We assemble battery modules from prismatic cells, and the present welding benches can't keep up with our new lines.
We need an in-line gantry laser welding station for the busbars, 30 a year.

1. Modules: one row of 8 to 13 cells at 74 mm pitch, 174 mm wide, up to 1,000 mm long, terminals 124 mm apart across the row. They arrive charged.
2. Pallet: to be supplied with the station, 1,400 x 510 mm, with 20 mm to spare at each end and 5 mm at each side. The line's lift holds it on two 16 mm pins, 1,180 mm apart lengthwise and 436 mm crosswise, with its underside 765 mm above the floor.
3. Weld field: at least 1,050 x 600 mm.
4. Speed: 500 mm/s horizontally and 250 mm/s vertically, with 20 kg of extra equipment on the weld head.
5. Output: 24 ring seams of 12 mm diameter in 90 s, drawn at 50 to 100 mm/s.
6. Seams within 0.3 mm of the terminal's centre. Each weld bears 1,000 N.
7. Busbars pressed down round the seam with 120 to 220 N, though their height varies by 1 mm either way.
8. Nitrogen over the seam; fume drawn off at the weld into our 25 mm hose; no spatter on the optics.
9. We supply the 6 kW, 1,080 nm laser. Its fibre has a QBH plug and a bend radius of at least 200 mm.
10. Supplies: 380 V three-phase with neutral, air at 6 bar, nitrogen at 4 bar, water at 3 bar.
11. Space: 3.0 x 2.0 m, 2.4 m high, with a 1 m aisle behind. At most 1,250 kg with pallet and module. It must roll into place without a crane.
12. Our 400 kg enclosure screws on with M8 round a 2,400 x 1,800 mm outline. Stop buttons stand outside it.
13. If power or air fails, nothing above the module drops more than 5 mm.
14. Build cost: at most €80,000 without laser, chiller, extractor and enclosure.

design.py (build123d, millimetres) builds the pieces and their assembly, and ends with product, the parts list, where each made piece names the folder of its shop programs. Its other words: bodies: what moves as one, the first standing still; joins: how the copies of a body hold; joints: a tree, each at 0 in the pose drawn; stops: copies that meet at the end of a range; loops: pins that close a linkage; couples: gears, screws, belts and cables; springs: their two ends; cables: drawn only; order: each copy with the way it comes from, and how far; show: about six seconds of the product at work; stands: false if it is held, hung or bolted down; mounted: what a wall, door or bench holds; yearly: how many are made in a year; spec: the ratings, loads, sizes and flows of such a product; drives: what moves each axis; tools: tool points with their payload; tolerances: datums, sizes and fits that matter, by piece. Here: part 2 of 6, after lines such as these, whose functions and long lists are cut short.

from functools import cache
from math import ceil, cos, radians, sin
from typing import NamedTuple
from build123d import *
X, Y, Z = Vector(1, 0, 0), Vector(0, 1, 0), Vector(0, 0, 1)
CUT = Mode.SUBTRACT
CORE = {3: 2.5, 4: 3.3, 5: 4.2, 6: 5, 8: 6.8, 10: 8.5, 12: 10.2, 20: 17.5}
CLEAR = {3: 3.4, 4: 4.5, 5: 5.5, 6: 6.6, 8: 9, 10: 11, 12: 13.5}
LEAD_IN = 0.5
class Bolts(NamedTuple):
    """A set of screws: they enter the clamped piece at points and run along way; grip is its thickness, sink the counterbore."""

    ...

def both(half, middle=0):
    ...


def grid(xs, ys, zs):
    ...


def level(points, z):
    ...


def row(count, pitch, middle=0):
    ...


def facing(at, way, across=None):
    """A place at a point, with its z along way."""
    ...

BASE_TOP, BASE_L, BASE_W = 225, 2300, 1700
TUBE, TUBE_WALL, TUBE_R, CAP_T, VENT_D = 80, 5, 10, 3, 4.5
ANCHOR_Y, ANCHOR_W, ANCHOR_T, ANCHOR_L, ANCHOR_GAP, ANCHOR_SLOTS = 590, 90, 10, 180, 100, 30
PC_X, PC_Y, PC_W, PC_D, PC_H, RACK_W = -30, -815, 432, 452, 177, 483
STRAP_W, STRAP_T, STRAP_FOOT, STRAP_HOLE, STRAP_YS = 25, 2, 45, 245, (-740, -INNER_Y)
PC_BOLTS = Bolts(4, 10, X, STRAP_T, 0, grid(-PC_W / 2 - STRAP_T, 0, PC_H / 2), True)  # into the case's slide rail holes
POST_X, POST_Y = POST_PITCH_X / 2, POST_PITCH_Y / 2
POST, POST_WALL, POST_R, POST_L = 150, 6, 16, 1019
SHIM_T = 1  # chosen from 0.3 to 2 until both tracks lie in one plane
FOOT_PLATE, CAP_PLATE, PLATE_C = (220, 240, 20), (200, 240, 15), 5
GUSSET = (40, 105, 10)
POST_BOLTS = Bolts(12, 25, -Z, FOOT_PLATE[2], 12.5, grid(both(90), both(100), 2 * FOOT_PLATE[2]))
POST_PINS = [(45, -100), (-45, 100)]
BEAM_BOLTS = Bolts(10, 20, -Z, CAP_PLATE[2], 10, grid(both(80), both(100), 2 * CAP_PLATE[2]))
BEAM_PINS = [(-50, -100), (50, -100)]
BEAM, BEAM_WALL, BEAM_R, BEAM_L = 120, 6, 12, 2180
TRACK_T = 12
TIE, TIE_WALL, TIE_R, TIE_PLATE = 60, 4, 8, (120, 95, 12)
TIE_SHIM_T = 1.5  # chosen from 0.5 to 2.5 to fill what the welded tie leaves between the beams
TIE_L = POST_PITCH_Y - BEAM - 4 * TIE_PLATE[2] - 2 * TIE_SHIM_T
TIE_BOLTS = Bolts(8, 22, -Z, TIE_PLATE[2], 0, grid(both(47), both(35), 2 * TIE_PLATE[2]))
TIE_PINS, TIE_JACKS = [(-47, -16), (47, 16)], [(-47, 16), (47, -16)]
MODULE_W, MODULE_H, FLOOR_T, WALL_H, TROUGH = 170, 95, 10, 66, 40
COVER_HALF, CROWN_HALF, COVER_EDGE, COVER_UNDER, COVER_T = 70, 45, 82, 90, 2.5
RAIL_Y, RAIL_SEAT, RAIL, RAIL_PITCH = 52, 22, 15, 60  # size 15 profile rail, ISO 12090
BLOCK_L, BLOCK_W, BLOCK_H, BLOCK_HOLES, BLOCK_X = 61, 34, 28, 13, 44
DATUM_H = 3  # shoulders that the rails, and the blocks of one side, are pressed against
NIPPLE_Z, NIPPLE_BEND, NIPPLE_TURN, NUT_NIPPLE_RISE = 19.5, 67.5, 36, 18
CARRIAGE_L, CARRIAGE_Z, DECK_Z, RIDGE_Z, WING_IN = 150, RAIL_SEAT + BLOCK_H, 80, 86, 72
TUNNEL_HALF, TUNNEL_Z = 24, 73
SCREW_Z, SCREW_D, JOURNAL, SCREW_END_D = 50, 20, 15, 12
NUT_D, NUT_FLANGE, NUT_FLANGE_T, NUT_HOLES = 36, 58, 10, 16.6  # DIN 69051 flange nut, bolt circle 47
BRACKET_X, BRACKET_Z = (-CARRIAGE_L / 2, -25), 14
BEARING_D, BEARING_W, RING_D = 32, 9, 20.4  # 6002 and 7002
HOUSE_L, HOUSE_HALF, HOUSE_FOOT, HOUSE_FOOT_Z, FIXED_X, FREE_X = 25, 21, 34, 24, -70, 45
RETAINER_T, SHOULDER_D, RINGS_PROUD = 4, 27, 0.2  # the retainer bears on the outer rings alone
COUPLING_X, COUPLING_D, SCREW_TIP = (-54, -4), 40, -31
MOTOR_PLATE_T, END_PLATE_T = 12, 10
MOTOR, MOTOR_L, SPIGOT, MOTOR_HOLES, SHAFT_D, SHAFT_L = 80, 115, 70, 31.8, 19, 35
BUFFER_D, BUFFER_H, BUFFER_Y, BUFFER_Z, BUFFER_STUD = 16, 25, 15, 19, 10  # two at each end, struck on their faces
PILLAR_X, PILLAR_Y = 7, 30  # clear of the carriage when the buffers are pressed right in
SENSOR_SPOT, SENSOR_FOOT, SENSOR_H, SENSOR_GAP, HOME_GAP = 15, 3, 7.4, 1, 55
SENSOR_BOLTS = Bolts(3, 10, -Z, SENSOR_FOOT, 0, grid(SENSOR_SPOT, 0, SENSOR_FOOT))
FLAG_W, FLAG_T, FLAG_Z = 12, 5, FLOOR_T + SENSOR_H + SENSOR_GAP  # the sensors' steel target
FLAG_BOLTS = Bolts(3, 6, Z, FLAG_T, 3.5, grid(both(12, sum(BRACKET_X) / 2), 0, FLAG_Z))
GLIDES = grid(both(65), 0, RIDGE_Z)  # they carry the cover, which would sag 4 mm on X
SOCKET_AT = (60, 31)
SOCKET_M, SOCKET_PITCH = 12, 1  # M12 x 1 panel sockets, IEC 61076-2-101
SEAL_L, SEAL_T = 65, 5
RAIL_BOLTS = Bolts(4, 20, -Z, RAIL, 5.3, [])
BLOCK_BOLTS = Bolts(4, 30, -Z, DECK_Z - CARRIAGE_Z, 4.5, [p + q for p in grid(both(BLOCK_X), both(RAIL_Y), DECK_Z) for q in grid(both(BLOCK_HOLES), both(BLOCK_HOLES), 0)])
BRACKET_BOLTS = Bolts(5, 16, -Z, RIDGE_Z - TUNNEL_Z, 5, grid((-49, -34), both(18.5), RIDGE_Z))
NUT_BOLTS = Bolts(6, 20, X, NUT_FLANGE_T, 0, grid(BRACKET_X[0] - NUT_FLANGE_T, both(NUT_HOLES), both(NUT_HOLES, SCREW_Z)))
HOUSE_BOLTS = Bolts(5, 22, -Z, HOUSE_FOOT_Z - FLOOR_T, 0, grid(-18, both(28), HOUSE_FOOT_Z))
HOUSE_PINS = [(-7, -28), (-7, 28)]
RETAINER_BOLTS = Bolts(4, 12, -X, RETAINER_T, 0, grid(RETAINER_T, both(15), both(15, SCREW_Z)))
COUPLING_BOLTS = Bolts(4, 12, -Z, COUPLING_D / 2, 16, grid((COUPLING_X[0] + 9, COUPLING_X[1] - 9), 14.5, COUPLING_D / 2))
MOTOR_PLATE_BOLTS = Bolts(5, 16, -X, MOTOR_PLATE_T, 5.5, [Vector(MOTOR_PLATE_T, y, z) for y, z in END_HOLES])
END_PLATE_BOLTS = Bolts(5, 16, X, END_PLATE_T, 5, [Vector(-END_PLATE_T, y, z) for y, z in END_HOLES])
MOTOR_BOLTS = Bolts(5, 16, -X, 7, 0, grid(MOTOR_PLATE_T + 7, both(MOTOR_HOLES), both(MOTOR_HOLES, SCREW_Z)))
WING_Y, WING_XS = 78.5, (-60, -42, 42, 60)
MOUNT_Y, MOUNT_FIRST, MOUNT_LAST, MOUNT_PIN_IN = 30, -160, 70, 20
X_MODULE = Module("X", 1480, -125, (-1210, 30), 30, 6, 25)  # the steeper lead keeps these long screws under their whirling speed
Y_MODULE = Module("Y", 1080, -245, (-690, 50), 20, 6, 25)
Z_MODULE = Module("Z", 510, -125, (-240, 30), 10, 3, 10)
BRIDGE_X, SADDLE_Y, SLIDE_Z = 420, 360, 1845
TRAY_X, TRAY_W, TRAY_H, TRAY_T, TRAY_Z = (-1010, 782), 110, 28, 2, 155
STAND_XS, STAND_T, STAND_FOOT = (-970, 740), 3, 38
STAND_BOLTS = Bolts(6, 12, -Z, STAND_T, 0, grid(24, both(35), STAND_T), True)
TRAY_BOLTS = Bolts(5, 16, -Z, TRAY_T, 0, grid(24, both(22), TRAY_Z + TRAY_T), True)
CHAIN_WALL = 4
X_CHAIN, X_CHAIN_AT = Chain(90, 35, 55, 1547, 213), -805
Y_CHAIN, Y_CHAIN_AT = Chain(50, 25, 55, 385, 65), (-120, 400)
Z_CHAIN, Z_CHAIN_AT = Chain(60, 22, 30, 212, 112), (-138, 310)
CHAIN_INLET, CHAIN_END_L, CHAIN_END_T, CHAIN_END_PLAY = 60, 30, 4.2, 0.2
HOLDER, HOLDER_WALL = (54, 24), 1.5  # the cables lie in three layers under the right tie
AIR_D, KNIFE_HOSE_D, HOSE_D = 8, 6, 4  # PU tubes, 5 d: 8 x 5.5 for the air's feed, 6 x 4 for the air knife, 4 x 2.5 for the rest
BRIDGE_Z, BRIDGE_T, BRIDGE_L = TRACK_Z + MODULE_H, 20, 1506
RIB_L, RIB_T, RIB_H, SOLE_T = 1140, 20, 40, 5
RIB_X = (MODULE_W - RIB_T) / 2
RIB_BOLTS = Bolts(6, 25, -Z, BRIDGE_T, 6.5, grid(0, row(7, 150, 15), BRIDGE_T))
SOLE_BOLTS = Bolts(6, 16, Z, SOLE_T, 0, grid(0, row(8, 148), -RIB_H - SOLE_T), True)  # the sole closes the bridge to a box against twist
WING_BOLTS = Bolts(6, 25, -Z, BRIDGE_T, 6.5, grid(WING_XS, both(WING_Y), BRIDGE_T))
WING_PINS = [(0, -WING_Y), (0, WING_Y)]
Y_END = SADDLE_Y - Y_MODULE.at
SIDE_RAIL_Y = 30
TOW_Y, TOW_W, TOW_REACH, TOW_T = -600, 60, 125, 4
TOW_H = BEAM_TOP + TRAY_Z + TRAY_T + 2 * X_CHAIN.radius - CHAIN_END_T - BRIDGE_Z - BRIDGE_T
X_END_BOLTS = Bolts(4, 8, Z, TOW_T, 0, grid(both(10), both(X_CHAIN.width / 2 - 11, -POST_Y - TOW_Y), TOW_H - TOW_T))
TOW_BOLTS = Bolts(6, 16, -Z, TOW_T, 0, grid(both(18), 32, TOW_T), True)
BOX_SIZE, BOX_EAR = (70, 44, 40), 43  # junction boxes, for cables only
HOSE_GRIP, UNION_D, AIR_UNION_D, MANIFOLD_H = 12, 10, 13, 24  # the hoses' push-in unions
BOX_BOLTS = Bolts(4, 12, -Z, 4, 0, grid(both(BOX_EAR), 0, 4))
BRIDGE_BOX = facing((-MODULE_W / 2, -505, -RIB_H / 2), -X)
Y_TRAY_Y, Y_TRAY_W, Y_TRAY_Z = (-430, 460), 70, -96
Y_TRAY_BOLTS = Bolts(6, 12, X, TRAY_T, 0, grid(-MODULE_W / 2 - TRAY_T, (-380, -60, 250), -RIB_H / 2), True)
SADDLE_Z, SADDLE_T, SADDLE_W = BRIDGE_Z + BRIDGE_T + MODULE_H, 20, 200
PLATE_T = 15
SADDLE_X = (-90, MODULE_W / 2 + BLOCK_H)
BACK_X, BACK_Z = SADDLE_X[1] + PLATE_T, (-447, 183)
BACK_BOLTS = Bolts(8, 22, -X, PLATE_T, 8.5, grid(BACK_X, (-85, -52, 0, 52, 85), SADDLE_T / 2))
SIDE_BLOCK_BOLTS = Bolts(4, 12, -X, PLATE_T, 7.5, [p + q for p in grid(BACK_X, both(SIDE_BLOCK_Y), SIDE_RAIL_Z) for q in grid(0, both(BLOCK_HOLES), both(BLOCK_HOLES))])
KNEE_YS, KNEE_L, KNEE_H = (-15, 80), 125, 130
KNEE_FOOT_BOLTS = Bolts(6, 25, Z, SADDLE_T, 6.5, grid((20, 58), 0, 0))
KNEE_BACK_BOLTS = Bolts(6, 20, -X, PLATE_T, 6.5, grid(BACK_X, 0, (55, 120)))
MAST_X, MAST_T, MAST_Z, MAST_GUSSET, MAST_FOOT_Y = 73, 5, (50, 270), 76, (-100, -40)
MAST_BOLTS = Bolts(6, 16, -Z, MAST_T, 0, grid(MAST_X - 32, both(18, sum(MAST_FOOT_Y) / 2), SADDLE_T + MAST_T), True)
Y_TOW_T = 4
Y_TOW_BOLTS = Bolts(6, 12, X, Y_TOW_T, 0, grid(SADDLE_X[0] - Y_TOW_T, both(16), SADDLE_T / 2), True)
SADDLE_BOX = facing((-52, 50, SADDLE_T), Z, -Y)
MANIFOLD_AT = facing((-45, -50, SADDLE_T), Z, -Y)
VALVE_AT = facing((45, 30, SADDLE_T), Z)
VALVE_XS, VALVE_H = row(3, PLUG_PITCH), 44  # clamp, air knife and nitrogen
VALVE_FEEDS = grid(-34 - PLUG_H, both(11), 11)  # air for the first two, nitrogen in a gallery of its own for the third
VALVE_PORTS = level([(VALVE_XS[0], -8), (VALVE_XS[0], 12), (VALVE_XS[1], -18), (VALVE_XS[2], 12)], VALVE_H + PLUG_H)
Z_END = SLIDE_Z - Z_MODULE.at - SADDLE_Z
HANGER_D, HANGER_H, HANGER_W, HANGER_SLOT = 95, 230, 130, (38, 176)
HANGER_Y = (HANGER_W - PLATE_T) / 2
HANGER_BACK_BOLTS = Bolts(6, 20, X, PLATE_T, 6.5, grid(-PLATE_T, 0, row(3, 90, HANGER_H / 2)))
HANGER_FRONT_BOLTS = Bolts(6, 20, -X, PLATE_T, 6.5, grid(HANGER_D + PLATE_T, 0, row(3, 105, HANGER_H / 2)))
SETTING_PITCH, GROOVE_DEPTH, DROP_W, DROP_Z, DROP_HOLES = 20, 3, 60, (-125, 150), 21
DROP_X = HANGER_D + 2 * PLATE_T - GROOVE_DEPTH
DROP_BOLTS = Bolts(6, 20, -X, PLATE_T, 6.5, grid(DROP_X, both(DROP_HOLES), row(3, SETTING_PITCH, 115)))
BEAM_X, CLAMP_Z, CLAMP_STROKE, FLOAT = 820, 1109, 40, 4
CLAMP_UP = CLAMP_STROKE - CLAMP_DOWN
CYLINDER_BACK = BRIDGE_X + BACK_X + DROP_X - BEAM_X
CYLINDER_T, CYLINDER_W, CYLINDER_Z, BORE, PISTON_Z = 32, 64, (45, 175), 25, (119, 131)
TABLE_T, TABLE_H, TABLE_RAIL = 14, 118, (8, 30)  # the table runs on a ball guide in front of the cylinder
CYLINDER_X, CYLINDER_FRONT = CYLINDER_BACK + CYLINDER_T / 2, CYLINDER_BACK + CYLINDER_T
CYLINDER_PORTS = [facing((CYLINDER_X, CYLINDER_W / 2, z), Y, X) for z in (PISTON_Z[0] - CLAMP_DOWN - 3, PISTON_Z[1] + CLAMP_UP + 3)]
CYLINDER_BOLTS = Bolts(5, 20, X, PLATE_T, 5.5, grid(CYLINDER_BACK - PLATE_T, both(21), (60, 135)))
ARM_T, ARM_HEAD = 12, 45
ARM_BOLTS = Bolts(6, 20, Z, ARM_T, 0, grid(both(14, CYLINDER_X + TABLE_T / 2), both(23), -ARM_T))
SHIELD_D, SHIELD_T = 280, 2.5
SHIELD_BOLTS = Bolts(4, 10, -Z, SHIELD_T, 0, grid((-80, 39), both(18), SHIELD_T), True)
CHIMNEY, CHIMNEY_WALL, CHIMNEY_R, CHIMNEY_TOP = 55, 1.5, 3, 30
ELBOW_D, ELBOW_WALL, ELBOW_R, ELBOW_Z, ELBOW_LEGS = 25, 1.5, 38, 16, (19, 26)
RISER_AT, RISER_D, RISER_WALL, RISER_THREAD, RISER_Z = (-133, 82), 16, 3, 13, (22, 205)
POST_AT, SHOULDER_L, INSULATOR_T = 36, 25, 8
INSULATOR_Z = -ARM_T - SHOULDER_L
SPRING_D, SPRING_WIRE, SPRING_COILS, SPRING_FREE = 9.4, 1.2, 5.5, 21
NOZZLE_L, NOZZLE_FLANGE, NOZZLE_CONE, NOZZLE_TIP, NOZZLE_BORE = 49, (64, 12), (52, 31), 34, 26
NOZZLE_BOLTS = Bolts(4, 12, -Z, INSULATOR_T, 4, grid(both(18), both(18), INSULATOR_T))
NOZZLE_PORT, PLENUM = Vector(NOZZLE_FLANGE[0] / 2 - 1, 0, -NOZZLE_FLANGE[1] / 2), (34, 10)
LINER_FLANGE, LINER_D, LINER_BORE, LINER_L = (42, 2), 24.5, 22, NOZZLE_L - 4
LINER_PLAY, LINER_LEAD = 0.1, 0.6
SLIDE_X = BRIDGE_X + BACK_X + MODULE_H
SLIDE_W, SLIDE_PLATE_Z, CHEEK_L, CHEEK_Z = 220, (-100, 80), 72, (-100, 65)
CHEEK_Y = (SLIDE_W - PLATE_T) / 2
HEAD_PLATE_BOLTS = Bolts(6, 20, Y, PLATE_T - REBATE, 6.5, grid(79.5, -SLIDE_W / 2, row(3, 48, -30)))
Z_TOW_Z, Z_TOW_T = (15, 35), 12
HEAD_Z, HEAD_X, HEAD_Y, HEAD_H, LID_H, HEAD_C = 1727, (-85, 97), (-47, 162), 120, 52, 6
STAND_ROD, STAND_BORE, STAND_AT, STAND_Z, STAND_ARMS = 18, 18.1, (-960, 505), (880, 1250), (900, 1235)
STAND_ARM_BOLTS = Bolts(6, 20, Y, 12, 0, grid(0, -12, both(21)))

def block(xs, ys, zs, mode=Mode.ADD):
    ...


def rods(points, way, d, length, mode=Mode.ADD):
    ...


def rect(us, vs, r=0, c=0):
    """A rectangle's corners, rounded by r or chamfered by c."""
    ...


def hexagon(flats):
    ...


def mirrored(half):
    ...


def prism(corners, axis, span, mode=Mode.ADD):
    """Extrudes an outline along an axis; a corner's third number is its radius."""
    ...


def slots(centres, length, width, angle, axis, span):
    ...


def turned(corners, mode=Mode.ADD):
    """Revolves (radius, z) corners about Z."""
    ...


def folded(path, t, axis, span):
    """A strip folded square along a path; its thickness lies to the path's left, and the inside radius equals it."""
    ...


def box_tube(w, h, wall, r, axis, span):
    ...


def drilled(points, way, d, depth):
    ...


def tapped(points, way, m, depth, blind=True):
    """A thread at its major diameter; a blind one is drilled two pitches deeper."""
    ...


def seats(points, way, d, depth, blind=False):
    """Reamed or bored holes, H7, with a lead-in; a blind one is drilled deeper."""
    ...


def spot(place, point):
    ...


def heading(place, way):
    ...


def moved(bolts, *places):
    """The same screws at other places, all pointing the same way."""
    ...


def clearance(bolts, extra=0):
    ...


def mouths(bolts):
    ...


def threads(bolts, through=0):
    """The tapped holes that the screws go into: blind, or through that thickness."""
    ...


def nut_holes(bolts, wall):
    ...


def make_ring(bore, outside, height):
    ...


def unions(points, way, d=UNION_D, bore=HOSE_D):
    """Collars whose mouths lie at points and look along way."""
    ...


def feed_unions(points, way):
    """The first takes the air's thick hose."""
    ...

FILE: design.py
def make_anchor_sole():
    with BuildPart() as p:
        prism([(0, -ANCHOR_W / 2), (ANCHOR_L, -ANCHOR_W / 2, 8), (ANCHOR_L, ANCHOR_W / 2, 8), (0, ANCHOR_W / 2)], Z, (0, ANCHOR_T))
        slots([(ANCHOR_L - 38, y) for y in both(27)], 52, 14, 0, Z, (0, ANCHOR_T))
    return p.part


def make_anchor_rib():
    with BuildPart() as p:
        prism([(0, 0), (88, 0), (88, 5), (5, 105), (0, 105)], Y, both(ANCHOR_T / 2))
    return p.part


PC_THREADS = [q + Y * (y - PC_Y) for q in mouths(PC_BOLTS) for y in STRAP_YS]


def make_computer():
    half, ear = PC_W / 2, RACK_W / 2
    with BuildPart() as p:
        prism(mirrored([(half, 0), (half, PC_H, 2.5)]), Y, (0, PC_D))
        block(both(ear), (0, 3), (0, PC_H))
        slots([(x, z) for x in both(465 / 2) for z in both(51, PC_H / 2)], 10, 7, 0, Y, (0, 3))  # IEC 60297 rack holes
        # seams of lid and ears
        for side in (-1, 1):
            block((side * half, side * (half - 1)), (3, PC_D), (PC_H - 13, PC_H - 11), CUT)
            block((side * half, side * (half - 2)), (0, 1), (0, PC_H), CUT)
        # air slots
        for z, height, count in ((146, 20, 9), (106, 36, 12), (56, 36, 12)):
            with Locations(*grid([-186 + 9.5 * k for k in range(count)], 2, z)):
                Box(6, 4, height, mode=CUT)
        # drive door with two windows and a lock
        prism(rect((-55, 205), (14, 162), 3), Y, (-3, 0))
        prism([(-28, 32), (108, 32, 6), (52, 140), (-28, 140)], Y, (-3, -1), CUT)
        prism([(92, 140), (152, 32, 6), (176, 32, 6), (176, 140)], Y, (-3, -1), CUT)
        block((-32, 198), (-3, -2), (149, 152), CUT)
        rods([(72, -1, 146)], -Y, 24, 9)
        block(both(1.5, 72), (-10, -7), both(8, 146), CUT)
        # flush screws of the windows, the lid and the sides
        drilled([(x, -1, z) for x, z in ((-22, 38), (78, 38), (50, 124), (170, 134))], Y, 7, 1)
        drilled(grid(row(3, 160), 22, PC_H), -Z, 6, 1)
        for side in (-1, 1):
            drilled([(side * half, y, z) for y, z in ((105, 38), (105, 88), (135, 138), (195, 88), (275, 25), (275, 138), (290, 88), (305, 25), (305, 138), (380, 88), (440, 25), (440, 150))], X * -side, 7, 1)
        drilled(PC_THREADS, X, 4, 10)
    return p.part


def make_computer_handle():
    with BuildPart() as p:
        prism([(0, -66), (-40, -66, 16), (-40, 66, 16), (0, 66), (0, 55), (-28, 55, 6), (-28, -55, 6), (0, -55)], X, both(5))
    return p.part


def make_strap():
    half, top = PC_W / 2, PC_H
    with BuildPart() as p:
        folded([(-half - STRAP_FOOT, 0), (-half, 0), (-half, top), (half, top), (half, 0), (half + STRAP_FOOT, 0)], STRAP_T, Y, both(STRAP_W / 2))
        slots([(x, 0) for x in both(STRAP_HOLE)], 14, 6, 0, Z, (0, STRAP_T))
        clearance(PC_BOLTS, 1)
    return p.part


# ======== Posts, beams and ties


def flange(size, z):
    prism(rect(both(size[0] / 2), both(size[1] / 2), c=PLATE_C), Z, (z, z + size[2]))


def make_post_pad():
    t = FOOT_PLATE[2]
    with BuildPart() as p:
        flange(FOOT_PLATE, 0)
        threads(POST_BOLTS, t)
        seats(level(POST_PINS, t), -Z, 10, t)
    return p.part


def make_post_foot():
    t = FOOT_PLATE[2]
    with BuildPart() as p:
        flange(FOOT_PLATE, t)
        clearance(POST_BOLTS, 0.5)
        seats(level(POST_PINS, 2 * t), -Z, 10, t)
    return p.part


def make_post_cap():
    t = CAP_PLATE[2]
    with BuildPart() as p:
        flange(CAP_PLATE, 0)
        threads(BEAM_BOLTS, t)
        seats(level(BEAM_PINS, t), -Z, 10, t)
    return p.part


def make_post_shim():
    with BuildPart() as p:
        flange((*CAP_PLATE[:2], SHIM_T), 0)
        drilled(level([(q.X, q.Y) for q in BEAM_BOLTS.points] + BEAM_PINS, 0), Z, 13, SHIM_T)
    return p.part


def make_beam_pad():
    t = CAP_PLATE[2]
    with BuildPart() as p:
        flange(CAP_PLATE, t)
        clearance(BEAM_BOLTS, 1)
        seats(level(BEAM_PINS, 2 * t), -Z, 10, t)
    return p.part


def post_tube():
    box_tube(POST, POST, POST_WALL, POST_R, Z, (0, POST_L))
    drilled([(-POST / 2, 0, 60)], X, VENT_D, POST_WALL)  # weld vent


def make_post_tube():
    with BuildPart() as p:
        post_tube()
    return p.part


def make_reader_post_tube():
    foot = BASE_TOP + 2 * FOOT_PLATE[2]
    with BuildPart() as p:
        post_tube()
        threads(moved(STAND_ARM_BOLTS, *[Pos(STAND_AT[0] + POST_X, -POST / 2, z - foot) for z in STAND_ARMS]), POST_WALL)
    return p.part


def make_gusset():
    out, up, t = GUSSET
    with BuildPart() as p:
        prism([(0, 0), (out, 0), (out, 8), (6, up), (0, up)], Y, both(t / 2))
    return p.part


def beam_tube():
    box_tube(BEAM, BEAM, BEAM_WALL, BEAM_R, X, both(BEAM_L / 2 - CAP_T))
    drilled([(0, 0, -BEAM / 2)], Z, VENT_D, BEAM_WALL)  # weld vent


TRAY_STANDS = [Pos(STAND_XS[0], 0) * Rot(Z=180), Pos(STAND_XS[1], 0)]


def make_front_beam():
    with BuildPart() as p:
        beam_tube()
        threads(moved(STAND_BOLTS, *[Pos(Z=BEAM / 2) * place for place in TRAY_STANDS]), BEAM_WALL)
    return p.part


def make_rear_beam():
    with BuildPart() as p:
        beam_tube()
    return p.part


def make_beam_cap():
    with BuildPart() as p:
        prism(rect(both(BEAM / 2 - 1), both(BEAM / 2 - 1), BEAM_R - 1), Z, (0, CAP_T))
    return p.part


def make_track_pad():
    with BuildPart() as p:
        block((-X_MODULE.length, 0), both(MODULE_W / 2), (-TRACK_T, 0))
        threads(mount_bolts(X_MODULE), TRACK_T)
        seats(level(mount_pins(X_MODULE), 0), -Z, 6, TRACK_T)
    return p.part


def make_tie_pad():
    t = TIE_PLATE[2]
    with BuildPart() as p:
        flange(TIE_PLATE, 0)
        threads(TIE_BOLTS, t)
        seats(level(TIE_PINS, t), -Z, 6, t)
    return p.part


def make_tie_flange():
    t = TIE_PLATE[2]
    with BuildPart() as p:
        flange(TIE_PLATE, t)
        clearance(TIE_BOLTS)
        seats(level(TIE_PINS, 2 * t), -Z, 6, t)
        tapped(level(TIE_JACKS, 2 * t), -Z, 6, t, blind=False)
    return p.part


def make_tie_shim():
    with BuildPart() as p:
        flange((*TIE_PLATE[:2], TIE_SHIM_T), 0)
        drilled(level([(q.X, q.Y) for q in TIE_BOLTS.points] + TIE_PINS + TIE_JACKS, 0), Z, 9, TIE_SHIM_T)
    return p.part


def make_tie_tube():
    with BuildPart() as p:
        box_tube(TIE, TIE, TIE_WALL, TIE_R, Y, both(TIE_L / 2))
        drilled([(0, 0, -TIE / 2)], Z, VENT_D, TIE_WALL)  # weld vent
    return p.part


# ======== Linear modules


def mount_bolts(module):
    last = MOUNT_LAST - module.length
    xs = row(module.mounts, (MOUNT_FIRST - last) / (module.mounts - 1), (MOUNT_FIRST + last) / 2)
    return Bolts(6, 20, -Z, FLOOR_T, 0, grid(xs, both(MOUNT_Y), FLOOR_T))


def mount_pins(module):
    return [(MOUNT_FIRST - MOUNT_PIN_IN, -MOUNT_Y), (MOUNT_LAST + MOUNT_PIN_IN - module.length, -MOUNT_Y)]


def rail_length(module):
    return module.length - 40


def rail_bolts(module):
    return RAIL_BOLTS._replace(points=grid(row(round(rail_length(module) / RAIL_PITCH), RAIL_PITCH), 0, RAIL))


def rail_places(module):
    return [Pos(-module.length / 2, y, RAIL_SEAT) for y in both(RAIL_Y)]


def house_places(module):
    return [Pos(FIXED_X, 0), Pos(FREE_X - module.length, 0)]


def bracket_reach(module):
    """Where the nut bracket's faces stand at the two ends of the travel."""
    return [module.at + face + end for face, end in zip(BRACKET_X, module.travel)]


def buffer_spacer(module):
    """What the travel leaves between the buffers and the fixed bearing block."""
    return FIXED_X - HOUSE_L - BUFFER_H - bracket_reach(module)[1]


def sensor_places(module):
    """The flag trips each limit sensor before the nut bracket meets the buffers, and keeps it on; the middle sensor is home."""
    low, high = bracket_reach(module)
    return [Pos(x, 0, FLOOR_T) * Rot(Z=turn) for x, turn in ((low + module.trip, 0), (high - module.trip - HOME_GAP, 180), (high - module.trip, 180))]


def cover_bolts(module):
    return Bolts(4, 10, -Z, COVER_T, 0, grid((PILLAR_X - module.length, -PILLAR_X), both(PILLAR_Y), COVER_UNDER + COVER_T), True)


def body_section(stock=0):
    """The extrusion's outline and voids: a T-slot and a sight groove outside, rail ledges with their shoulders and screw bosses inside."""
    w, seat, shoulder = MODULE_W / 2, RAIL_SEAT + stock, RAIL_Y - RAIL / 2 + stock
    outside = [(w, 0), (w, 12), (w - 3, 12), (w - 3, 10), (w - 7, 10), (w - 7, 20), (w - 3, 20), (w - 3, 18), (w, 18), (w, 37), (w - 2, 37), (w - 2, 41), (w, 41), (w, 50), (w - 3, 58), (w - 3, WALL_H)]
    inside = [(w - 8, WALL_H), (w - 8, 39), (w - 13, 34), (w - 13, RAIL_SEAT - 1), (RAIL_Y + 9, RAIL_SEAT - 1), (RAIL_Y + 9, seat), (shoulder, seat), (shoulder, RAIL_SEAT + DATUM_H), (TROUGH, RAIL_SEAT + DATUM_H), (TROUGH, FLOOR_T)]
    return mirrored(outside + inside), [rect(both(7, y), (5, 16), c=2) for y in both(66)]


def module_body(module):
    with BuildPart() as p:
        outline, voids = body_section()
        prism(outline, X, (-module.length, 0))
        for void in voids:
            prism(void, X, (-module.length, 0), CUT)
        threads(moved(rail_bolts(module), *rail_places(module)))
        clearance(mount_bolts(module))
        for bolts in (moved(HOUSE_BOLTS, *house_places(module)), moved(SENSOR_BOLTS, *sensor_places(module))):
            threads(bolts, FLOOR_T)
        tapped([(q.X, q.Y, FLOOR_T) for q in cover_bolts(module).points], -Z, 4, FLOOR_T, blind=False)
        seats([spot(place, q) for place in house_places(module) for q in level(HOUSE_PINS, FLOOR_T)] + level(mount_pins(module), FLOOR_T), -Z, 6, FLOOR_T)
        threads(MOTOR_PLATE_BOLTS)
        threads(moved(END_PLATE_BOLTS, Pos(-module.length, 0)))
    return p.part


def make_x_body():
    return module_body(X_MODULE)


def make_y_body():
    return module_body(Y_MODULE)


def make_z_body():
    return module_body(Z_MODULE)


COVER_SECTION = mirrored([(CROWN_HALF, COVER_UNDER), (COVER_HALF - COVER_T, COVER_EDGE + 2), (COVER_HALF - COVER_T, COVER_EDGE), (COVER_HALF, COVER_EDGE), (COVER_HALF, COVER_EDGE + 4), (CROWN_HALF, COVER_UNDER + COVER_T), (CROWN_HALF - 2, COVER_UNDER + COVER_T), (CROWN_HALF - 3, COVER_UNDER + 2), (CROWN_HALF - 4, COVER_UNDER + COVER_T)])


def module_cover(module):
    with BuildPart() as p:
        prism(COVER_SECTION, X, (0.5 - module.length, -0.5))
        clearance(cover_bolts(module), 0.3)
    return p.part


def make_x_cover():
    return module_cover(X_MODULE)


def make_y_cover():
    return module_cover(Y_MODULE)


def make_z_cover():
    return module_cover(Z_MODULE)


END_OUTLINE = mirrored([(MODULE_W / 2, 1), (MODULE_W / 2, 50), (MODULE_W / 2 - 3, WALL_H), (COVER_HALF + 1, COVER_EDGE + 4), (CROWN_HALF, COVER_UNDER + 3)])


def make_motor_plate():
    with BuildPart() as p:
        prism(END_OUTLINE, X, (0, MOTOR_PLATE_T))
        seats([(MOTOR_PLATE_T, 0, SCREW_Z)], -X, SPIGOT, MOTOR_PLATE_T)
        threads(MOTOR_BOLTS, MOTOR_PLATE_T)
        clearance(MOTOR_PLATE_BOLTS)
        tapped([(MOTOR_PLATE_T, *SOCKET_AT)], -X, SOCKET_M, MOTOR_PLATE_T, blind=False)
    return p.part


def make_end_plate():
    with BuildPart() as p:
        prism(END_OUTLINE, X, (-END_PLATE_T, 0))
        prism(mirrored([(68, 0), (68, 20, 8), (52, 36, 8)]), X, (-END_PLATE_T, 1 - END_PLATE_T), CUT)
        block((-END_PLATE_T, 1 - END_PLATE_T), both(MODULE_W / 2), (WALL_H + 4, MODULE_H), CUT)
        clearance(END_PLATE_BOLTS)
    return p.part


def make_end_seal():
    with BuildPart() as p:
        prism([(0, 0), (SEAL_L - 12, 0), (SEAL_L, 9), (SEAL_L, 15), (0, 15)], Y, both(SEAL_T / 2))
    return p.part


def make_rail(module):
    half = RAIL / 2
    with BuildPart() as p:
        prism(mirrored([(half, 0), (half, 5), (half - 2, 7), (half - 2, 9), (half, 11), (half, RAIL)]), X, both(rail_length(module) / 2))
        drilled(rail_bolts(module).points, -Z, CLEAR[4], RAIL)
        drilled(rail_bolts(module).points, -Z, 7.5, RAIL_BOLTS.sink)
    return p.part


BLOCK_THREADS = grid(both(BLOCK_HOLES), both(BLOCK_HOLES), BLOCK_H)
NIPPLE_SEAT, NIPPLE_STUD = Vector(BLOCK_L / 2, 0, NIPPLE_Z), 5


def make_guide_block():
    half = RAIL / 2 + 0.03
    with BuildPart() as p:
        block(both(20), both(BLOCK_W / 2), (4.3, BLOCK_H))
        block(both(BLOCK_L / 2), both(BLOCK_W / 2 - 0.5), (4.3, BLOCK_H - 4))
        prism(mirrored([(half, 0), (half, 5), (half - 2, 7), (half - 2, 9), (half, 11), (half, RAIL + 0.03)]), X, both(BLOCK_L / 2), CUT)
        drilled(BLOCK_THREADS, -Z, 4, 6)
        drilled([NIPPLE_SEAT], -X, 4, NIPPLE_STUD + 2)
    return p.part


def nipple_head(at, way):
    rods([at], way, 3.5, 7)
    with Locations(Vector(at) + way * 8):
        Sphere(2.5)


def make_block_nipple():
    with BuildPart() as p:
        prism(hexagon(7), Z, (0, 7))
        rods([(0, 0, 0)], -Z, 4, NIPPLE_STUD)
        nipple_head((0, 0, 3), heading(Rot(Y=NIPPLE_BEND), Z))
    return p.part


def make_carriage():
    w = MODULE_W / 2
    with BuildPart() as p:
        half = [(TUNNEL_HALF, TUNNEL_Z), (TUNNEL_HALF, CARRIAGE_Z), (w - 10, CARRIAGE_Z), (w - 10, WALL_H + 2), (w, WALL_H + 2), (w, MODULE_H), (WING_IN, MODULE_H), (WING_IN, DECK_Z), (33, DECK_Z), (33, RIDGE_Z)]
        prism(mirrored(half), X, both(CARRIAGE_L / 2))
        block(both(CARRIAGE_L / 2), (10 - w, -RAIL_Y - BLOCK_W / 2), (CARRIAGE_Z - DATUM_H, CARRIAGE_Z))
        clearance(BLOCK_BOLTS)
        clearance(BRACKET_BOLTS)
        threads(moved(WING_BOLTS, Pos(Z=MODULE_H)))
        seats(level(WING_PINS, MODULE_H), -Z, 6, 12, blind=True)
        tapped(GLIDES, -Z, 4, 7.5)
        tapped([(-30, -w, WALL_H + 10)], Y, 4, 6)  # accessory hole
    return p.part


def make_cover_glide():
    top = COVER_UNDER - RIDGE_Z - 0.2
    with BuildPart() as p:
        turned([(0, -6), (2, -6), (2, 0), (8, 0), (8, 1.5), (5, top), (0, top)])
    return p.part

def make_nut_bracket():
    with BuildPart() as p:
        block(BRACKET_X, both(TUNNEL_HALF - 0.5), (BRACKET_Z, TUNNEL_Z))
        block(BRACKET_X, both(FLAG_W / 2 + 1), (BRACKET_Z, FLAG_Z + FLAG_T), CUT)
        seats([(BRACKET_X[0], 0, SCREW_Z)], X, NUT_D, BRACKET_X[1] - BRACKET_X[0])
        for bolts in (NUT_BOLTS, BRACKET_BOLTS, FLAG_BOLTS):
            threads(bolts)
    return p.part


def make_sensor_flag():
    with BuildPart() as p:
        block(BRACKET_X, both(FLAG_W / 2), (FLAG_Z, FLAG_Z + FLAG_T))
        clearance(FLAG_BOLTS)
    return p.part


def bearing_house():
    top = SCREW_Z + HOUSE_HALF
    prism(mirrored([(HOUSE_FOOT, FLOOR_T), (HOUSE_FOOT, HOUSE_FOOT_Z), (HOUSE_HALF, HOUSE_FOOT_Z), (HOUSE_HALF, top)]), X, (-HOUSE_L, 0))
    clearance(HOUSE_BOLTS)
    seats(level(HOUSE_PINS, FLOOR_T), Z, 6, HOUSE_FOOT_Z - FLOOR_T)


def make_fixed_bearing_block():
    with BuildPart() as p:
        bearing_house()
        drilled([(0, 0, SCREW_Z)], -X, SHOULDER_D, HOUSE_L)
        block((-RINGS_PROUD, 0), both(HOUSE_FOOT), (0, MODULE_H), CUT)
        seats([(-RINGS_PROUD, 0, SCREW_Z)], -X, BEARING_D, 2 * BEARING_W - RINGS_PROUD)
        threads(RETAINER_BOLTS)
        tapped(grid(-HOUSE_L, both(BUFFER_Y), BUFFER_Z), X, 6, BUFFER_STUD + 2)
    return p.part


def make_support_bearing_block():
    with BuildPart() as p:
        bearing_house()
        seats([(0, 0, SCREW_Z)], -X, BEARING_D, HOUSE_L)
        tapped(grid(0, both(BUFFER_Y), BUFFER_Z), -X, 6, BUFFER_STUD + 2)
    return p.part


def make_bearing_retainer():
    with BuildPart() as p:
        prism(rect(both(HOUSE_HALF), both(HOUSE_HALF, SCREW_Z), 3), X, (0, RETAINER_T))
        drilled([(0, 0, SCREW_Z)], X, SHOULDER_D, RETAINER_T)
        clearance(RETAINER_BOLTS)
    return p.part


def screw_shoulders(module):
    return FREE_X - 8 - module.length, FIXED_X - 2 * BEARING_W


def make_ball_screw(module):
    low, high = screw_shoulders(module)
    with BuildPart() as p:
        rods([(low, 0, 0)], X, SCREW_D, high - low)
        rods([(low, 0, 0)], -X, JOURNAL, 15)
        rods([(high, 0, 0)], X, JOURNAL, COUPLING_X[0] - 3 - high)
        rods([(high, 0, 0)], X, SCREW_END_D, SCREW_TIP - high)
        # groove for the E-clip
        drilled([(low - BEARING_W, 0, 0)], -X, JOURNAL, 1.35)
        rods([(low - BEARING_W, 0, 0)], -X, 12, 1.35)
    return p.part


def make_ball_nut():
    face = BRACKET_X[0]
    with BuildPart() as p:
        rods([(face, 0, SCREW_Z)], -X, NUT_FLANGE, NUT_FLANGE_T)
        block((face - NUT_FLANGE_T, face), both(NUT_FLANGE), both(22, SCREW_Z), Mode.INTERSECT)
        rods([(face, 0, SCREW_Z)], X, NUT_D - 0.04, 45)
        middle, out = Vector(face - NUT_FLANGE_T / 2, 0, SCREW_Z), heading(Rot(X=NUT_NIPPLE_RISE), Y)
        rods([middle], out, 7, NUT_FLANGE / 2 + 5)
        nipple_head(middle + out * (NUT_FLANGE / 2 + 2), out)
        drilled([(face - NUT_FLANGE_T, 0, SCREW_Z)], X, SCREW_D + 0.06, 55)
        clearance(NUT_BOLTS)
    return p.part


def make_coupling():
    low, high = COUPLING_X
    with BuildPart() as p:
        rods([(low, 0, 0), (high - 21, 0, 0)], X, COUPLING_D, 21)
        rods([(low, 0, 0)], X, COUPLING_D - 6, high - low)
        drilled([(low, 0, 0)], X, SCREW_END_D, 25)
        drilled([(high, 0, 0)], -X, SHAFT_D, 25)
        for hub in ((low, low + 19), (high - 19, high)):
            block(hub, (0, COUPLING_D / 2), both(0.75), CUT)
        clearance(COUPLING_BOLTS)
        threads(COUPLING_BOLTS, COUPLING_D / 2)
    return p.part


MOTOR_PLUGS = (48, 88)


def make_servo_motor():
    """From the flange's face, along x."""
    half = MOTOR / 2
    with BuildPart() as p:
        prism(rect(both(half), both(half), c=4), X, (0, MOTOR_BOLTS.grip))
        waist = [(half, 26), (29, 26, 2), (26, 29, 2), (26, half)]
        prism(mirrored([(u, -v, *r) for u, v, *r in reversed(waist)] + waist), X, (MOTOR_BOLTS.grip, 82))
        prism(rect(both(half - 1), both(half - 1), c=22), X, (82, 84))
        prism(mirrored([(u, -v, *r) for u, v, *r in reversed(waist)] + waist), X, (84, MOTOR_L - 5))
        rods([(MOTOR_L - 5, 0, 0)], X, 58, 5)
        rods(grid(MOTOR_L - 5, both(18), both(31)), X, 6, 3)  # screws of the encoder's cap
        rods([(0, 0, 0)], -X, SPIGOT - 0.03, 3)
        # power and encoder plugs
        for x in MOTOR_PLUGS:
            prism(rect(both(13, x), both(11), 3), Z, (half - 2, half + 14))
        drilled([(-3, 0, 0)], X, SHAFT_D + 0.06, 90)
        drilled([(21, 0, 0)], X, 41, 52)
        drilled(grid(0, both(MOTOR_HOLES), both(MOTOR_HOLES)), X, 6, MOTOR_BOLTS.grip)
    return p.part


def make_servo_rotor():
    with BuildPart() as p:
        rods([(-SHAFT_L, 0, 0)], X, SHAFT_D, SHAFT_L + 87)
        chamfer(p.edges().sort_by(Axis.X)[0], LEAD_IN)
        rods([(22, 0, 0)], X, 40, 50)  # magnets
    return p.part


def make_buffer():
    with BuildPart() as p:
        rods([(0, 0, 0)], Z, BUFFER_D, BUFFER_H)
        rods([(0, 0, 0)], -Z, 6, BUFFER_STUD)
    return p.part


def make_limit_sensor():
    """From under the spot that senses."""
    with BuildPart() as p:
        block((-4, SENSOR_SPOT - 4), both(4), (0, SENSOR_H))
        block(both(4, SENSOR_SPOT), both(4), (0, SENSOR_FOOT))
        clearance(SENSOR_BOLTS)
    return p.part


# ======== Cable chains, trays and tow brackets


def chain_bolts(chain, grip):
    """Up through a tray of that thickness into the fixed end's bracket."""
    return Bolts(4, 10 if grip > TRAY_T else 6, Z, grip, 0, grid(chain.fixed - 16, both(chain.width / 2 - 11), -grip), True)


def make_chain(chain):
    """From under the bend's centre; both runs point along x."""
    w, h, r, fixed, towed = chain
    with BuildPart() as p:
        for inset, mode in ((0, Mode.ADD), (CHAIN_WALL, CUT)):
            with BuildSketch(Plane.XZ):
                with Locations((0, r + h / 2)):
                    Circle(r + h / 2 - inset)
                    Circle(r - h / 2 + inset, mode=CUT)
                    Rectangle(2 * r, 4 * r, align=(Align.MIN, Align.CENTER), mode=CUT)
                for z, run in ((h / 2, fixed), (2 * r + h / 2, towed)):
                    with Locations((run / 2, z)):
                        Rectangle(run, h - 2 * inset)
            extrude(amount=w / 2 - inset, both=True, mode=mode)
        drilled(mouths(chain_bolts(chain, 0)), Z, 4, CHAIN_WALL)
        if chain == X_CHAIN:
            block(both(32, fixed - CHAIN_INLET), both(26), (0, CHAIN_WALL), CUT)  # cable inlet
    return p.part


def chain_end_bolts(chain, length, grip):
    """Through a tow bracket of that thickness into the towed end's bracket."""
    top = 2 * chain.radius + chain.height + CHAIN_END_T
    return Bolts(4, length, -Z, grip, 0, grid(chain.towed - CHAIN_END_L / 2, both(9), top + grip))


def make_chain_end(chain):
    top, xs, half = 2 * chain.radius + chain.height, (chain.towed - CHAIN_END_L, chain.towed), chain.width / 2 + CHAIN_END_PLAY
    with BuildPart() as p:
        block(xs, both(half + 1.5), (top - chain.height, top + CHAIN_END_T))
        block(xs, both(half), (top - chain.height, top + CHAIN_END_PLAY), CUT)
        threads(chain_end_bolts(chain, 0, 0), CHAIN_END_T)
    return p.part


def make_tray_stand():
    with BuildPart() as p:
        folded([(STAND_FOOT, TRAY_Z), (0, TRAY_Z), (0, 0), (STAND_FOOT, 0)], STAND_T, Y, both(TRAY_W / 2))
        clearance(STAND_BOLTS, 0.4)
        nut_holes(TRAY_BOLTS, STAND_T)
    return p.part


def make_x_tray():
    half = TRAY_W / 2
    with BuildPart() as p:
        folded([(-half, TRAY_H), (-half, 0), (half, 0), (half, TRAY_H)], TRAY_T, X, TRAY_X)
        slots([(q.X, q.Y) for q in moved(TRAY_BOLTS, *TRAY_STANDS).points], 10, 6, 0, Z, (0, TRAY_T))
        clearance(moved(chain_bolts(X_CHAIN, TRAY_T), Pos(X_CHAIN_AT, 0, TRAY_T)))
        prism(rect(both(37, X_CHAIN_AT + X_CHAIN.fixed - CHAIN_INLET), both(27), 6), Z, (0, TRAY_T), CUT)  # wider than the chain's inlet
    return p.part


def make_cable_holder():
    with BuildPart() as p:
        box_tube(*HOLDER, HOLDER_WALL, 3, Y, both(5))
    return p.part


def make_x_tow_bracket():
    with BuildPart() as p:
        folded([(-TOW_REACH, TOW_H - TOW_T), (0, TOW_H - TOW_T), (0, 0), (48, 0)], TOW_T, X, both(TOW_W / 2))
        clearance(TOW_BOLTS)
        clearance(X_END_BOLTS, 0.3)
    return p.part


def make_x_chain_end():
    """From the tow bracket's foot; the chain's last link clips in between its cheeks."""
    half, y = X_CHAIN.width / 2 + CHAIN_END_PLAY, -POST_Y - TOW_Y
    with BuildPart() as p:
        block(both(CHAIN_END_L / 2), both(half + 1.5, y), (TOW_H, TOW_H + X_CHAIN.height / 2))
        block(both(CHAIN_END_L / 2), both(half, y), (TOW_H + CHAIN_END_T - CHAIN_END_PLAY, TOW_H + X_CHAIN.height), CUT)
        threads(X_END_BOLTS, CHAIN_END_T)
    return p.part


Y_CHAIN_PLACE = Pos(*Y_CHAIN_AT, Y_TRAY_Z + TRAY_T) * Rot(Z=-90)
Y_END_BOLTS = chain_end_bolts(Y_CHAIN, 8, Y_TOW_T)


def make_y_tray():
    near, far = -MODULE_W / 2, -MODULE_W / 2 - Y_TRAY_W
    with BuildPart() as p:
        folded([(far, Y_TRAY_Z + 20), (far, Y_TRAY_Z), (near, Y_TRAY_Z), (near, -8)], TRAY_T, Y, Y_TRAY_Y)
        clearance(Y_TRAY_BOLTS, 0.4)
        clearance(moved(chain_bolts(Y_CHAIN, TRAY_T), Y_CHAIN_PLACE))
    return p.part


def make_y_tow_bracket():
    low = Y_TRAY_Z + TRAY_T + 2 * Y_CHAIN.radius + Y_CHAIN.height + CHAIN_END_T - BRIDGE_T - MODULE_H
    with BuildPart() as p:
        folded([(SADDLE_X[0] - 55, low), (SADDLE_X[0], low), (SADDLE_X[0], SADDLE_T)], Y_TOW_T, Y, both(28))
        clearance(Y_TOW_BOLTS)
        clearance(moved(Y_END_BOLTS, Pos(0, -SADDLE_Y, BRIDGE_Z - SADDLE_Z) * Y_CHAIN_PLACE), 0.3)
    return p.part


Z_CHAIN_PLACE = facing((MAST_X, *Z_CHAIN_AT), X, -Z)
Z_END_BOLTS = chain_end_bolts(Z_CHAIN, 16, Z_TOW_T)


def make_chain_mast():
    """It holds the Z chain beside the saddle, so that the towed end passes the saddle's edge on its way down."""
    near, (low, top), t, tip = Z_CHAIN_AT[0] - 42, MAST_Z, MAST_T, MAST_X - MAST_GUSSET
    with BuildPart() as p:
        folded([(tip, near), (MAST_X, near), (MAST_X, MAST_FOOT_Y[1])], t, Z, MAST_Z)
        folded([(MAST_X - 50, SADDLE_T), (MAST_X, SADDLE_T), (MAST_X, low + 10)], t, Y, MAST_FOOT_Y)
        # the stiffening flange: sloped, with a window
        prism([(tip, low + 105), (MAST_X - 16, top), (tip, top)], Y, (near, near + t), CUT)
        prism([(tip + 26, low + 28, 5), (MAST_X - 24, low + 28, 5), (MAST_X - 24, low + 135, 3), (tip + 26, low + 88, 5)], Y, (near, near + t), CUT)
        clearance(MAST_BOLTS, 0.4)
        clearance(moved(chain_bolts(Z_CHAIN, t), Z_CHAIN_PLACE), 0.7)
    return p.part


# ======== Bridge and saddle

Y_ON_BRIDGE = Pos(0, Y_END, BRIDGE_T) * Rot(Z=90)
SIDE_RAIL = facing((MODULE_W / 2, SIDE_RAIL_Y, BRIDGE_T / 2), X, Y)
RIBS = [Pos(x, 0) for x in both(RIB_X)]
BRIDGE_ENDS = [Pos(0, y) for y in both(POST_Y)]


def make_bridge_plate():
    wide, narrow, end = MODULE_W / 2, CARRIAGE_L / 2, BRIDGE_L / 2
    with BuildPart() as p:
        side = [(wide, RIB_L / 2), (narrow, RIB_L / 2 + 10, 10), (narrow, end - 4), (narrow - 4, end)]
        prism(mirrored([(x, -y, *r) for x, y, *r in reversed(side)] + side), Z, (0, BRIDGE_T))
        clearance(moved(WING_BOLTS, *BRIDGE_ENDS))
        seats([spot(BRIDGE_ENDS[0], q) for q in level(WING_PINS, BRIDGE_T)], -Z, 6, BRIDGE_T)
        clearance(moved(RIB_BOLTS, *RIBS))
        threads(moved(mount_bolts(Y_MODULE), Y_ON_BRIDGE))
        seats([spot(Y_ON_BRIDGE, q) for q in level(mount_pins(Y_MODULE), 0)], -Z, 6, BRIDGE_T)
        threads(moved(TOW_BOLTS, Pos(0, TOW_Y, BRIDGE_T)))
        threads(moved(rail_bolts(Y_MODULE), SIDE_RAIL))
    return p.part


def bridge_rib():
    block(both(RIB_T / 2), both(RIB_L / 2), (-RIB_H, 0))
    threads(RIB_BOLTS)
    threads(SOLE_BOLTS)


def make_bridge_rib():
    with BuildPart() as p:
        bridge_rib()
    return p.part


def make_tray_rib():
    with BuildPart() as p:
        bridge_rib()
        threads(moved(Y_TRAY_BOLTS, Pos(RIB_X, 0)))
        threads(moved(BOX_BOLTS, Pos(RIB_X, 0) * BRIDGE_BOX))
    return p.part


def make_bridge_sole():
    with BuildPart() as p:
        prism(rect(both(MODULE_W / 2), both(RIB_L / 2), 2), Z, (-RIB_H - SOLE_T, -RIB_H))
        clearance(moved(SOLE_BOLTS, *RIBS), 0.4)
    return p.part


KNEES = [Pos(0, y) for y in KNEE_YS]
Z_ON_SADDLE = facing((BACK_X, 0, Z_END), X, Z)
HANGER_ON_SADDLE = Pos(BACK_X, 0, BACK_Z[0])
HANGER_SIDES = [Pos(0, y) for y in both(HANGER_Y)]


def make_saddle_plate():
    with BuildPart() as p:
        block(SADDLE_X, both(SADDLE_W / 2), (0, SADDLE_T))
        clearance(moved(WING_BOLTS, Rot(Z=90)))
        seats(grid(both(WING_Y), 0, SADDLE_T), -Z, 6, SADDLE_T)
        clearance(moved(KNEE_FOOT_BOLTS, *KNEES))
        for bolts in (BACK_BOLTS, MAST_BOLTS, Y_TOW_BOLTS, moved(BOX_BOLTS, SADDLE_BOX, VALVE_AT, MANIFOLD_AT)):
            threads(bolts)
    return p.part


def make_saddle_knee():
    x, z = SADDLE_X[1], SADDLE_T
    with BuildPart() as p:
        prism([(x, z), (x, z + KNEE_H), (x - 25, z + KNEE_H), (x - KNEE_L, z + 25), (x - KNEE_L, z)], Y, both(PLATE_T / 2))
        threads(KNEE_FOOT_BOLTS)
        threads(KNEE_BACK_BOLTS)
    return p.part


def make_back_plate():
    with BuildPart() as p:
        prism(rect(both(SADDLE_W / 2), BACK_Z, c=3), X, (SADDLE_X[1], BACK_X))
        for bolts in (BACK_BOLTS, SIDE_BLOCK_BOLTS, moved(KNEE_BACK_BOLTS, *KNEES), moved(HANGER_BACK_BOLTS, *[HANGER_ON_SADDLE * s for s in HANGER_SIDES])):
            clearance(bolts)
        threads(moved(mount_bolts(Z_MODULE), Z_ON_SADDLE), PLATE_T)
        seats([spot(Z_ON_SADDLE, q) for q in level(mount_pins(Z_MODULE), 0)], -X, 6, PLATE_T)
        # rows of holes for hose clips
        drilled(grid(BACK_X, both(77), row(12, SETTING_PITCH, BACK_Z[0] + 125)), -X, CLEAR[6], PLATE_T)
    return p.part


def make_valve_island():
    with BuildPart() as p:
        block(both(BOX_EAR + 6), both(18), (0, BOX_BOLTS.grip))
        block(both(34), both(18), (0, 18))
        for x in VALVE_XS:
            block(both(9, x), (-28, 22), (18, VALVE_H))
        feed_unions(VALVE_FEEDS, -X)
        unions(VALVE_PORTS[:2] + VALVE_PORTS[3:], Z)
        unions([VALVE_PORTS[2]], Z, AIR_UNION_D, KNIFE_HOSE_D)
        clearance(BOX_BOLTS)
    return p.part


# ======== Hanger and clamp


def make_hanger_side():
    with BuildPart() as p:
        block((0, HANGER_D), both(PLATE_T / 2), (0, HANGER_H))
        slots([(HANGER_D / 2, HANGER_H / 2)], HANGER_SLOT[1], HANGER_SLOT[0], 90, Y, both(PLATE_T / 2))
        threads(HANGER_BACK_BOLTS)
        threads(HANGER_FRONT_BOLTS)
    return p.part


def make_hanger_front():
    face = HANGER_D + PLATE_T
    with BuildPart() as p:
        block((HANGER_D, face), both(HANGER_W / 2), (0, HANGER_H + 5))
        block((face - GROOVE_DEPTH, face), both(DROP_W / 2 + 0.1), (0, HANGER_H + 5), CUT)
        clearance(moved(HANGER_FRONT_BOLTS, *HANGER_SIDES))
        tapped(grid(face - GROOVE_DEPTH, both(DROP_HOLES), row(9, SETTING_PITCH, 135)), -X, 6, PLATE_T - GROOVE_DEPTH, blind=False)
    return p.part


def make_drop_plate():
    with BuildPart() as p:
        prism(rect(both(DROP_W / 2), DROP_Z, c=3), X, (DROP_X - PLATE_T, DROP_X))
        clearance(DROP_BOLTS)
        clearance(moved(CYLINDER_BOLTS, Pos(DROP_X - CYLINDER_BACK, 0, CLAMP_Z - SADDLE_Z - BACK_Z[0])))
    return p.part


def table_rail(play):
    """The guide's section, with a ball track in each side."""
    x, (high, wide) = CYLINDER_FRONT, TABLE_RAIL
    half = wide / 2 + play
    side = [(x, half), (x + 2, half), (x + 4, half - 2), (x + 6, half), (x + high + play, half)]
    return side + [(u, -v) for u, v in reversed(side)]


def make_clamp_cylinder():
    (low, high), room, top = CYLINDER_Z, PISTON_Z[1] - PISTON_Z[0] + CLAMP_STROKE, PISTON_Z[1] + CLAMP_UP
    lock = TABLE_H + CLAMP_UP + 3
    with BuildPart() as p:
        prism(rect((CYLINDER_BACK, CYLINDER_FRONT), both(CYLINDER_W / 2), c=2), Z, CYLINDER_Z)
        prism(table_rail(0), Z, (low, lock))
        # the end lock: a sprung pin holds the table up until air pushes it down
        block((CYLINDER_FRONT, CYLINDER_FRONT + TABLE_T), both(18), (lock, high))
        rods([(CYLINDER_FRONT + TABLE_T, 0, (lock + high) / 2)], X, 16, 10)
        # grooves for the piston switches
        for side in (-1, 1):
            block(both(2, CYLINDER_X + 10), (side * CYLINDER_W / 2, side * (CYLINDER_W / 2 - 3)), CYLINDER_Z, CUT)
        drilled([(CYLINDER_X, 0, top)], -Z, BORE, room)
        drilled([(CYLINDER_X, 0, top + 6)], -Z, 16, room + 12)
        drilled([(CYLINDER_X, 0, low)], Z, 10, PISTON_Z[0] - low)
        drilled([port.position for port in CYLINDER_PORTS], -Y, 5, CYLINDER_W / 2 - 6)
        drilled(mouths(CYLINDER_BOLTS), X, 5, 12)
    return p.part


def make_clamp_piston():
    face = CYLINDER_FRONT + TABLE_T
    with BuildPart() as p:
        block((CYLINDER_BACK + 2, face), both(CYLINDER_W / 2 - 1), (0, 12))
        block((CYLINDER_FRONT + 0.5, face), both(CYLINDER_W / 2 - 1), (0, TABLE_H))
        prism(table_rail(0.03), Z, (12, TABLE_H), CUT)
        for y in both(22):
            block((face - 3, face), both(2.5, y), (12, TABLE_H), CUT)
        rods([(CYLINDER_X, 0, 12)], Z, 9.94, PISTON_Z[0] - 12)
        rods([(CYLINDER_X, 0, PISTON_Z[0])], Z, BORE - 0.06, PISTON_Z[1] - PISTON_Z[0])
        drilled(mouths(ARM_BOLTS), Z, 6, 10)
    return p.part


SPRING_POSTS = grid(both(POST_AT), both(POST_AT), -ARM_T)


def make_clamp_arm():
    h, back, half, lug = ARM_HEAD, CYLINDER_BACK + 3, CYLINDER_W / 2, RISER_AT[1] + 15
    with BuildPart() as p:
        prism([(back, -half, 3), (-h - 15, -half, 10), (-h, -h, 5), (h, -h, 5), (h, h, 5), (-h, h, 5), (-h - 15, half, 10), (back + 30, half, 10), (back + 30, lug, 8), (back, lug, 8)], Z, (-ARM_T, 0))
        prism(rect(both(CHIMNEY / 2 + 2), both(CHIMNEY / 2 + 2), 6.5), Z, (-ARM_T, 0), CUT)
        clearance(ARM_BOLTS)
        threads(SHIELD_BOLTS, ARM_T)
        tapped(SPRING_POSTS, Z, 5, ARM_T, blind=False)
        tapped([(*RISER_AT, 0)], -Z, 12, ARM_T, blind=False)
    return p.part


def make_shield():
    with BuildPart() as p:
        rods([(0, 0, 0)], Z, SHIELD_D, SHIELD_T)
        prism(rect(both(CHIMNEY / 2 + 0.1), both(CHIMNEY / 2 + 0.1), CHIMNEY_R), Z, (0, SHIELD_T), CUT)
        prism(rect((-SHIELD_D, CYLINDER_FRONT + TABLE_T + 2), both(CYLINDER_W / 2 + 2), 3), Z, (0, SHIELD_T), CUT)
        clearance(SHIELD_BOLTS)
    return p.part


CHIMNEY_Z = (INSULATOR_Z + INSULATOR_T + FLOAT, CHIMNEY_TOP)


def make_chimney():
    with BuildPart() as p:
        box_tube(CHIMNEY, CHIMNEY, CHIMNEY_WALL, CHIMNEY_R, Z, CHIMNEY_Z)
        drilled([(0, CHIMNEY / 2, ELBOW_Z)], -Y, ELBOW_D - 2 * ELBOW_WALL, CHIMNEY_WALL)
    return p.part


def make_suction_elbow():
    out, up = ELBOW_LEGS[0] + ELBOW_R, ELBOW_LEGS[1] + ELBOW_R
    with BuildPart() as p:
        with BuildLine(Plane.YZ):
            FilletPolyline((0, 0), (out, 0), (out, up), radius=ELBOW_R)
        with BuildSketch(Plane.XZ):
            Circle(ELBOW_D / 2)
            Circle(ELBOW_D / 2 - ELBOW_WALL, mode=CUT)
        sweep()
    return p.part


def make_hose_cuff():
    with BuildPart() as p:
        rods([(0, 0, 0)], Z, 37, 36)
        chamfer(p.edges().filter_by(GeomType.CIRCLE), 3)
        drilled([(0, 0, 0)], Z, ELBOW_D - 1.3, 36)  # stretched 5% over the elbow
    return p.part


def make_riser_union():
    with BuildPart() as p:
        rods([(0, 0, -10)], Z, 12, RISER_Z[0] + 20)
        prism(hexagon(24), Z, (0, 12))
        rods([(0, 0, 12)], Z, 20, RISER_Z[0] - 12)
        rods([(0, 0, -10)], -Z, 10, 12)
        drilled([(0, 0, -22)], Z, 4, RISER_Z[0] + 32)
    return p.part


def make_gas_riser():
    length = RISER_Z[1] - RISER_Z[0]
    with BuildPart() as p:
        rods([(0, 0, 0)], Z, RISER_D, length)
        drilled([(0, 0, 0)], Z, RISER_D - 2 * RISER_WALL, length)
        tapped([(0, 0, 0)], Z, 12, RISER_THREAD)
        tapped([(0, 0, length)], -Z, 12, RISER_THREAD)
    return p.part


def make_flow_valve():
    with BuildPart() as p:
        rods([(0, 0, 0)], -Z, 12, 10)
        prism(hexagon(22), Z, (0, 14))
        turned([(0, 14), (12, 14), (16, 20), (16, 38), (9, 40), (9, 44), (12, 44), (12, 52), (0, 52)])
        rods([(0, 0, 28)], Y, 16, 34)
        rods([(0, 34, 6)], Z, 13, 32)
        drilled([(0, 0, -10)], Z, 6, 40)
        drilled([(0, 0, 28)], Y, 3.5, 34)
        drilled([(0, 34, 38)], -Z, HOSE_D, 13)
    return p.part


def make_insulator():
    with BuildPart() as p:
        prism(rect(both(ARM_HEAD - 1), both(ARM_HEAD - 1), 6), Z, (0, INSULATOR_T))
        drilled([(0, 0, 0)], Z, PLENUM[0], INSULATOR_T)
        drilled(grid(both(POST_AT), both(POST_AT), 0), Z, 6.3, INSULATOR_T)
        clearance(NOZZLE_BOLTS)
    return p.part


def make_shoulder_screw():
    with BuildPart() as p:
        rods([(0, 0, 0)], Z, 5, 9.5)
        rods([(0, 0, 0)], -Z, 6, SHOULDER_L)
        rods([(0, 0, -SHOULDER_L)], -Z, 10, 4.5)
        prism(hexagon(3), Z, (-SHOULDER_L - 4.5, -SHOULDER_L - 2), CUT)
    return p.part


def make_nozzle_spring():
    return make_ring(SPRING_D - 2 * SPRING_WIRE, SPRING_D, SHOULDER_L - INSULATOR_T)


def make_nozzle():
    (flange_d, flange_t), (cone_d, cone_end) = NOZZLE_FLANGE, NOZZLE_CONE
    with BuildPart() as p:
        turned([(0, 0), (flange_d / 2, 0), (flange_d / 2, -flange_t), (cone_d / 2, -flange_t), (NOZZLE_TIP / 2, -cone_end), (NOZZLE_TIP / 2, -NOZZLE_L), (0, -NOZZLE_L)])
        for d, depth in (LINER_FLANGE, PLENUM, (NOZZLE_BORE, NOZZLE_L)):
            drilled([(0, 0, 0)], -Z, d, depth)
        threads(NOZZLE_BOLTS)
        # nitrogen comes in through a flat on the flange and fills the ring room round the liner
        block((NOZZLE_PORT.X, flange_d), both(flange_d), (-flange_t, 0), CUT)
        drilled([NOZZLE_PORT], -X, 5, 7)
        drilled([NOZZLE_PORT], -X, CORE[5], 16)
    return p.part


def make_nozzle_liner():
    """Nitrogen runs down the gap outside it to the busbar, crosses the seam from all round, and leaves with the fume through its bore."""
    r, t, bore = (LINER_FLANGE[0] - LINER_PLAY) / 2, LINER_FLANGE[1], LINER_BORE / 2
    with BuildPart() as p:
        turned([(bore, 0), (r, 0), (r, LINER_LEAD - t), (r - LINER_LEAD, -t), (LINER_D / 2, -t), (LINER_D / 2, -LINER_L), (bore, -LINER_L)])
    return p.part


# ======== Head bracket, camera and sensors

CHEEKS = [Pos(0, y) for y in both(CHEEK_Y)]

HEAD_ON_SLIDE = Pos(BEAM_X - SLIDE_X, 0, HEAD_Z - SLIDE_Z)
FAR_PLATE_BOLTS = HEAD_PLATE_BOLTS._replace(way=-Y, points=[q + Y * SLIDE_W for q in HEAD_PLATE_BOLTS.points])
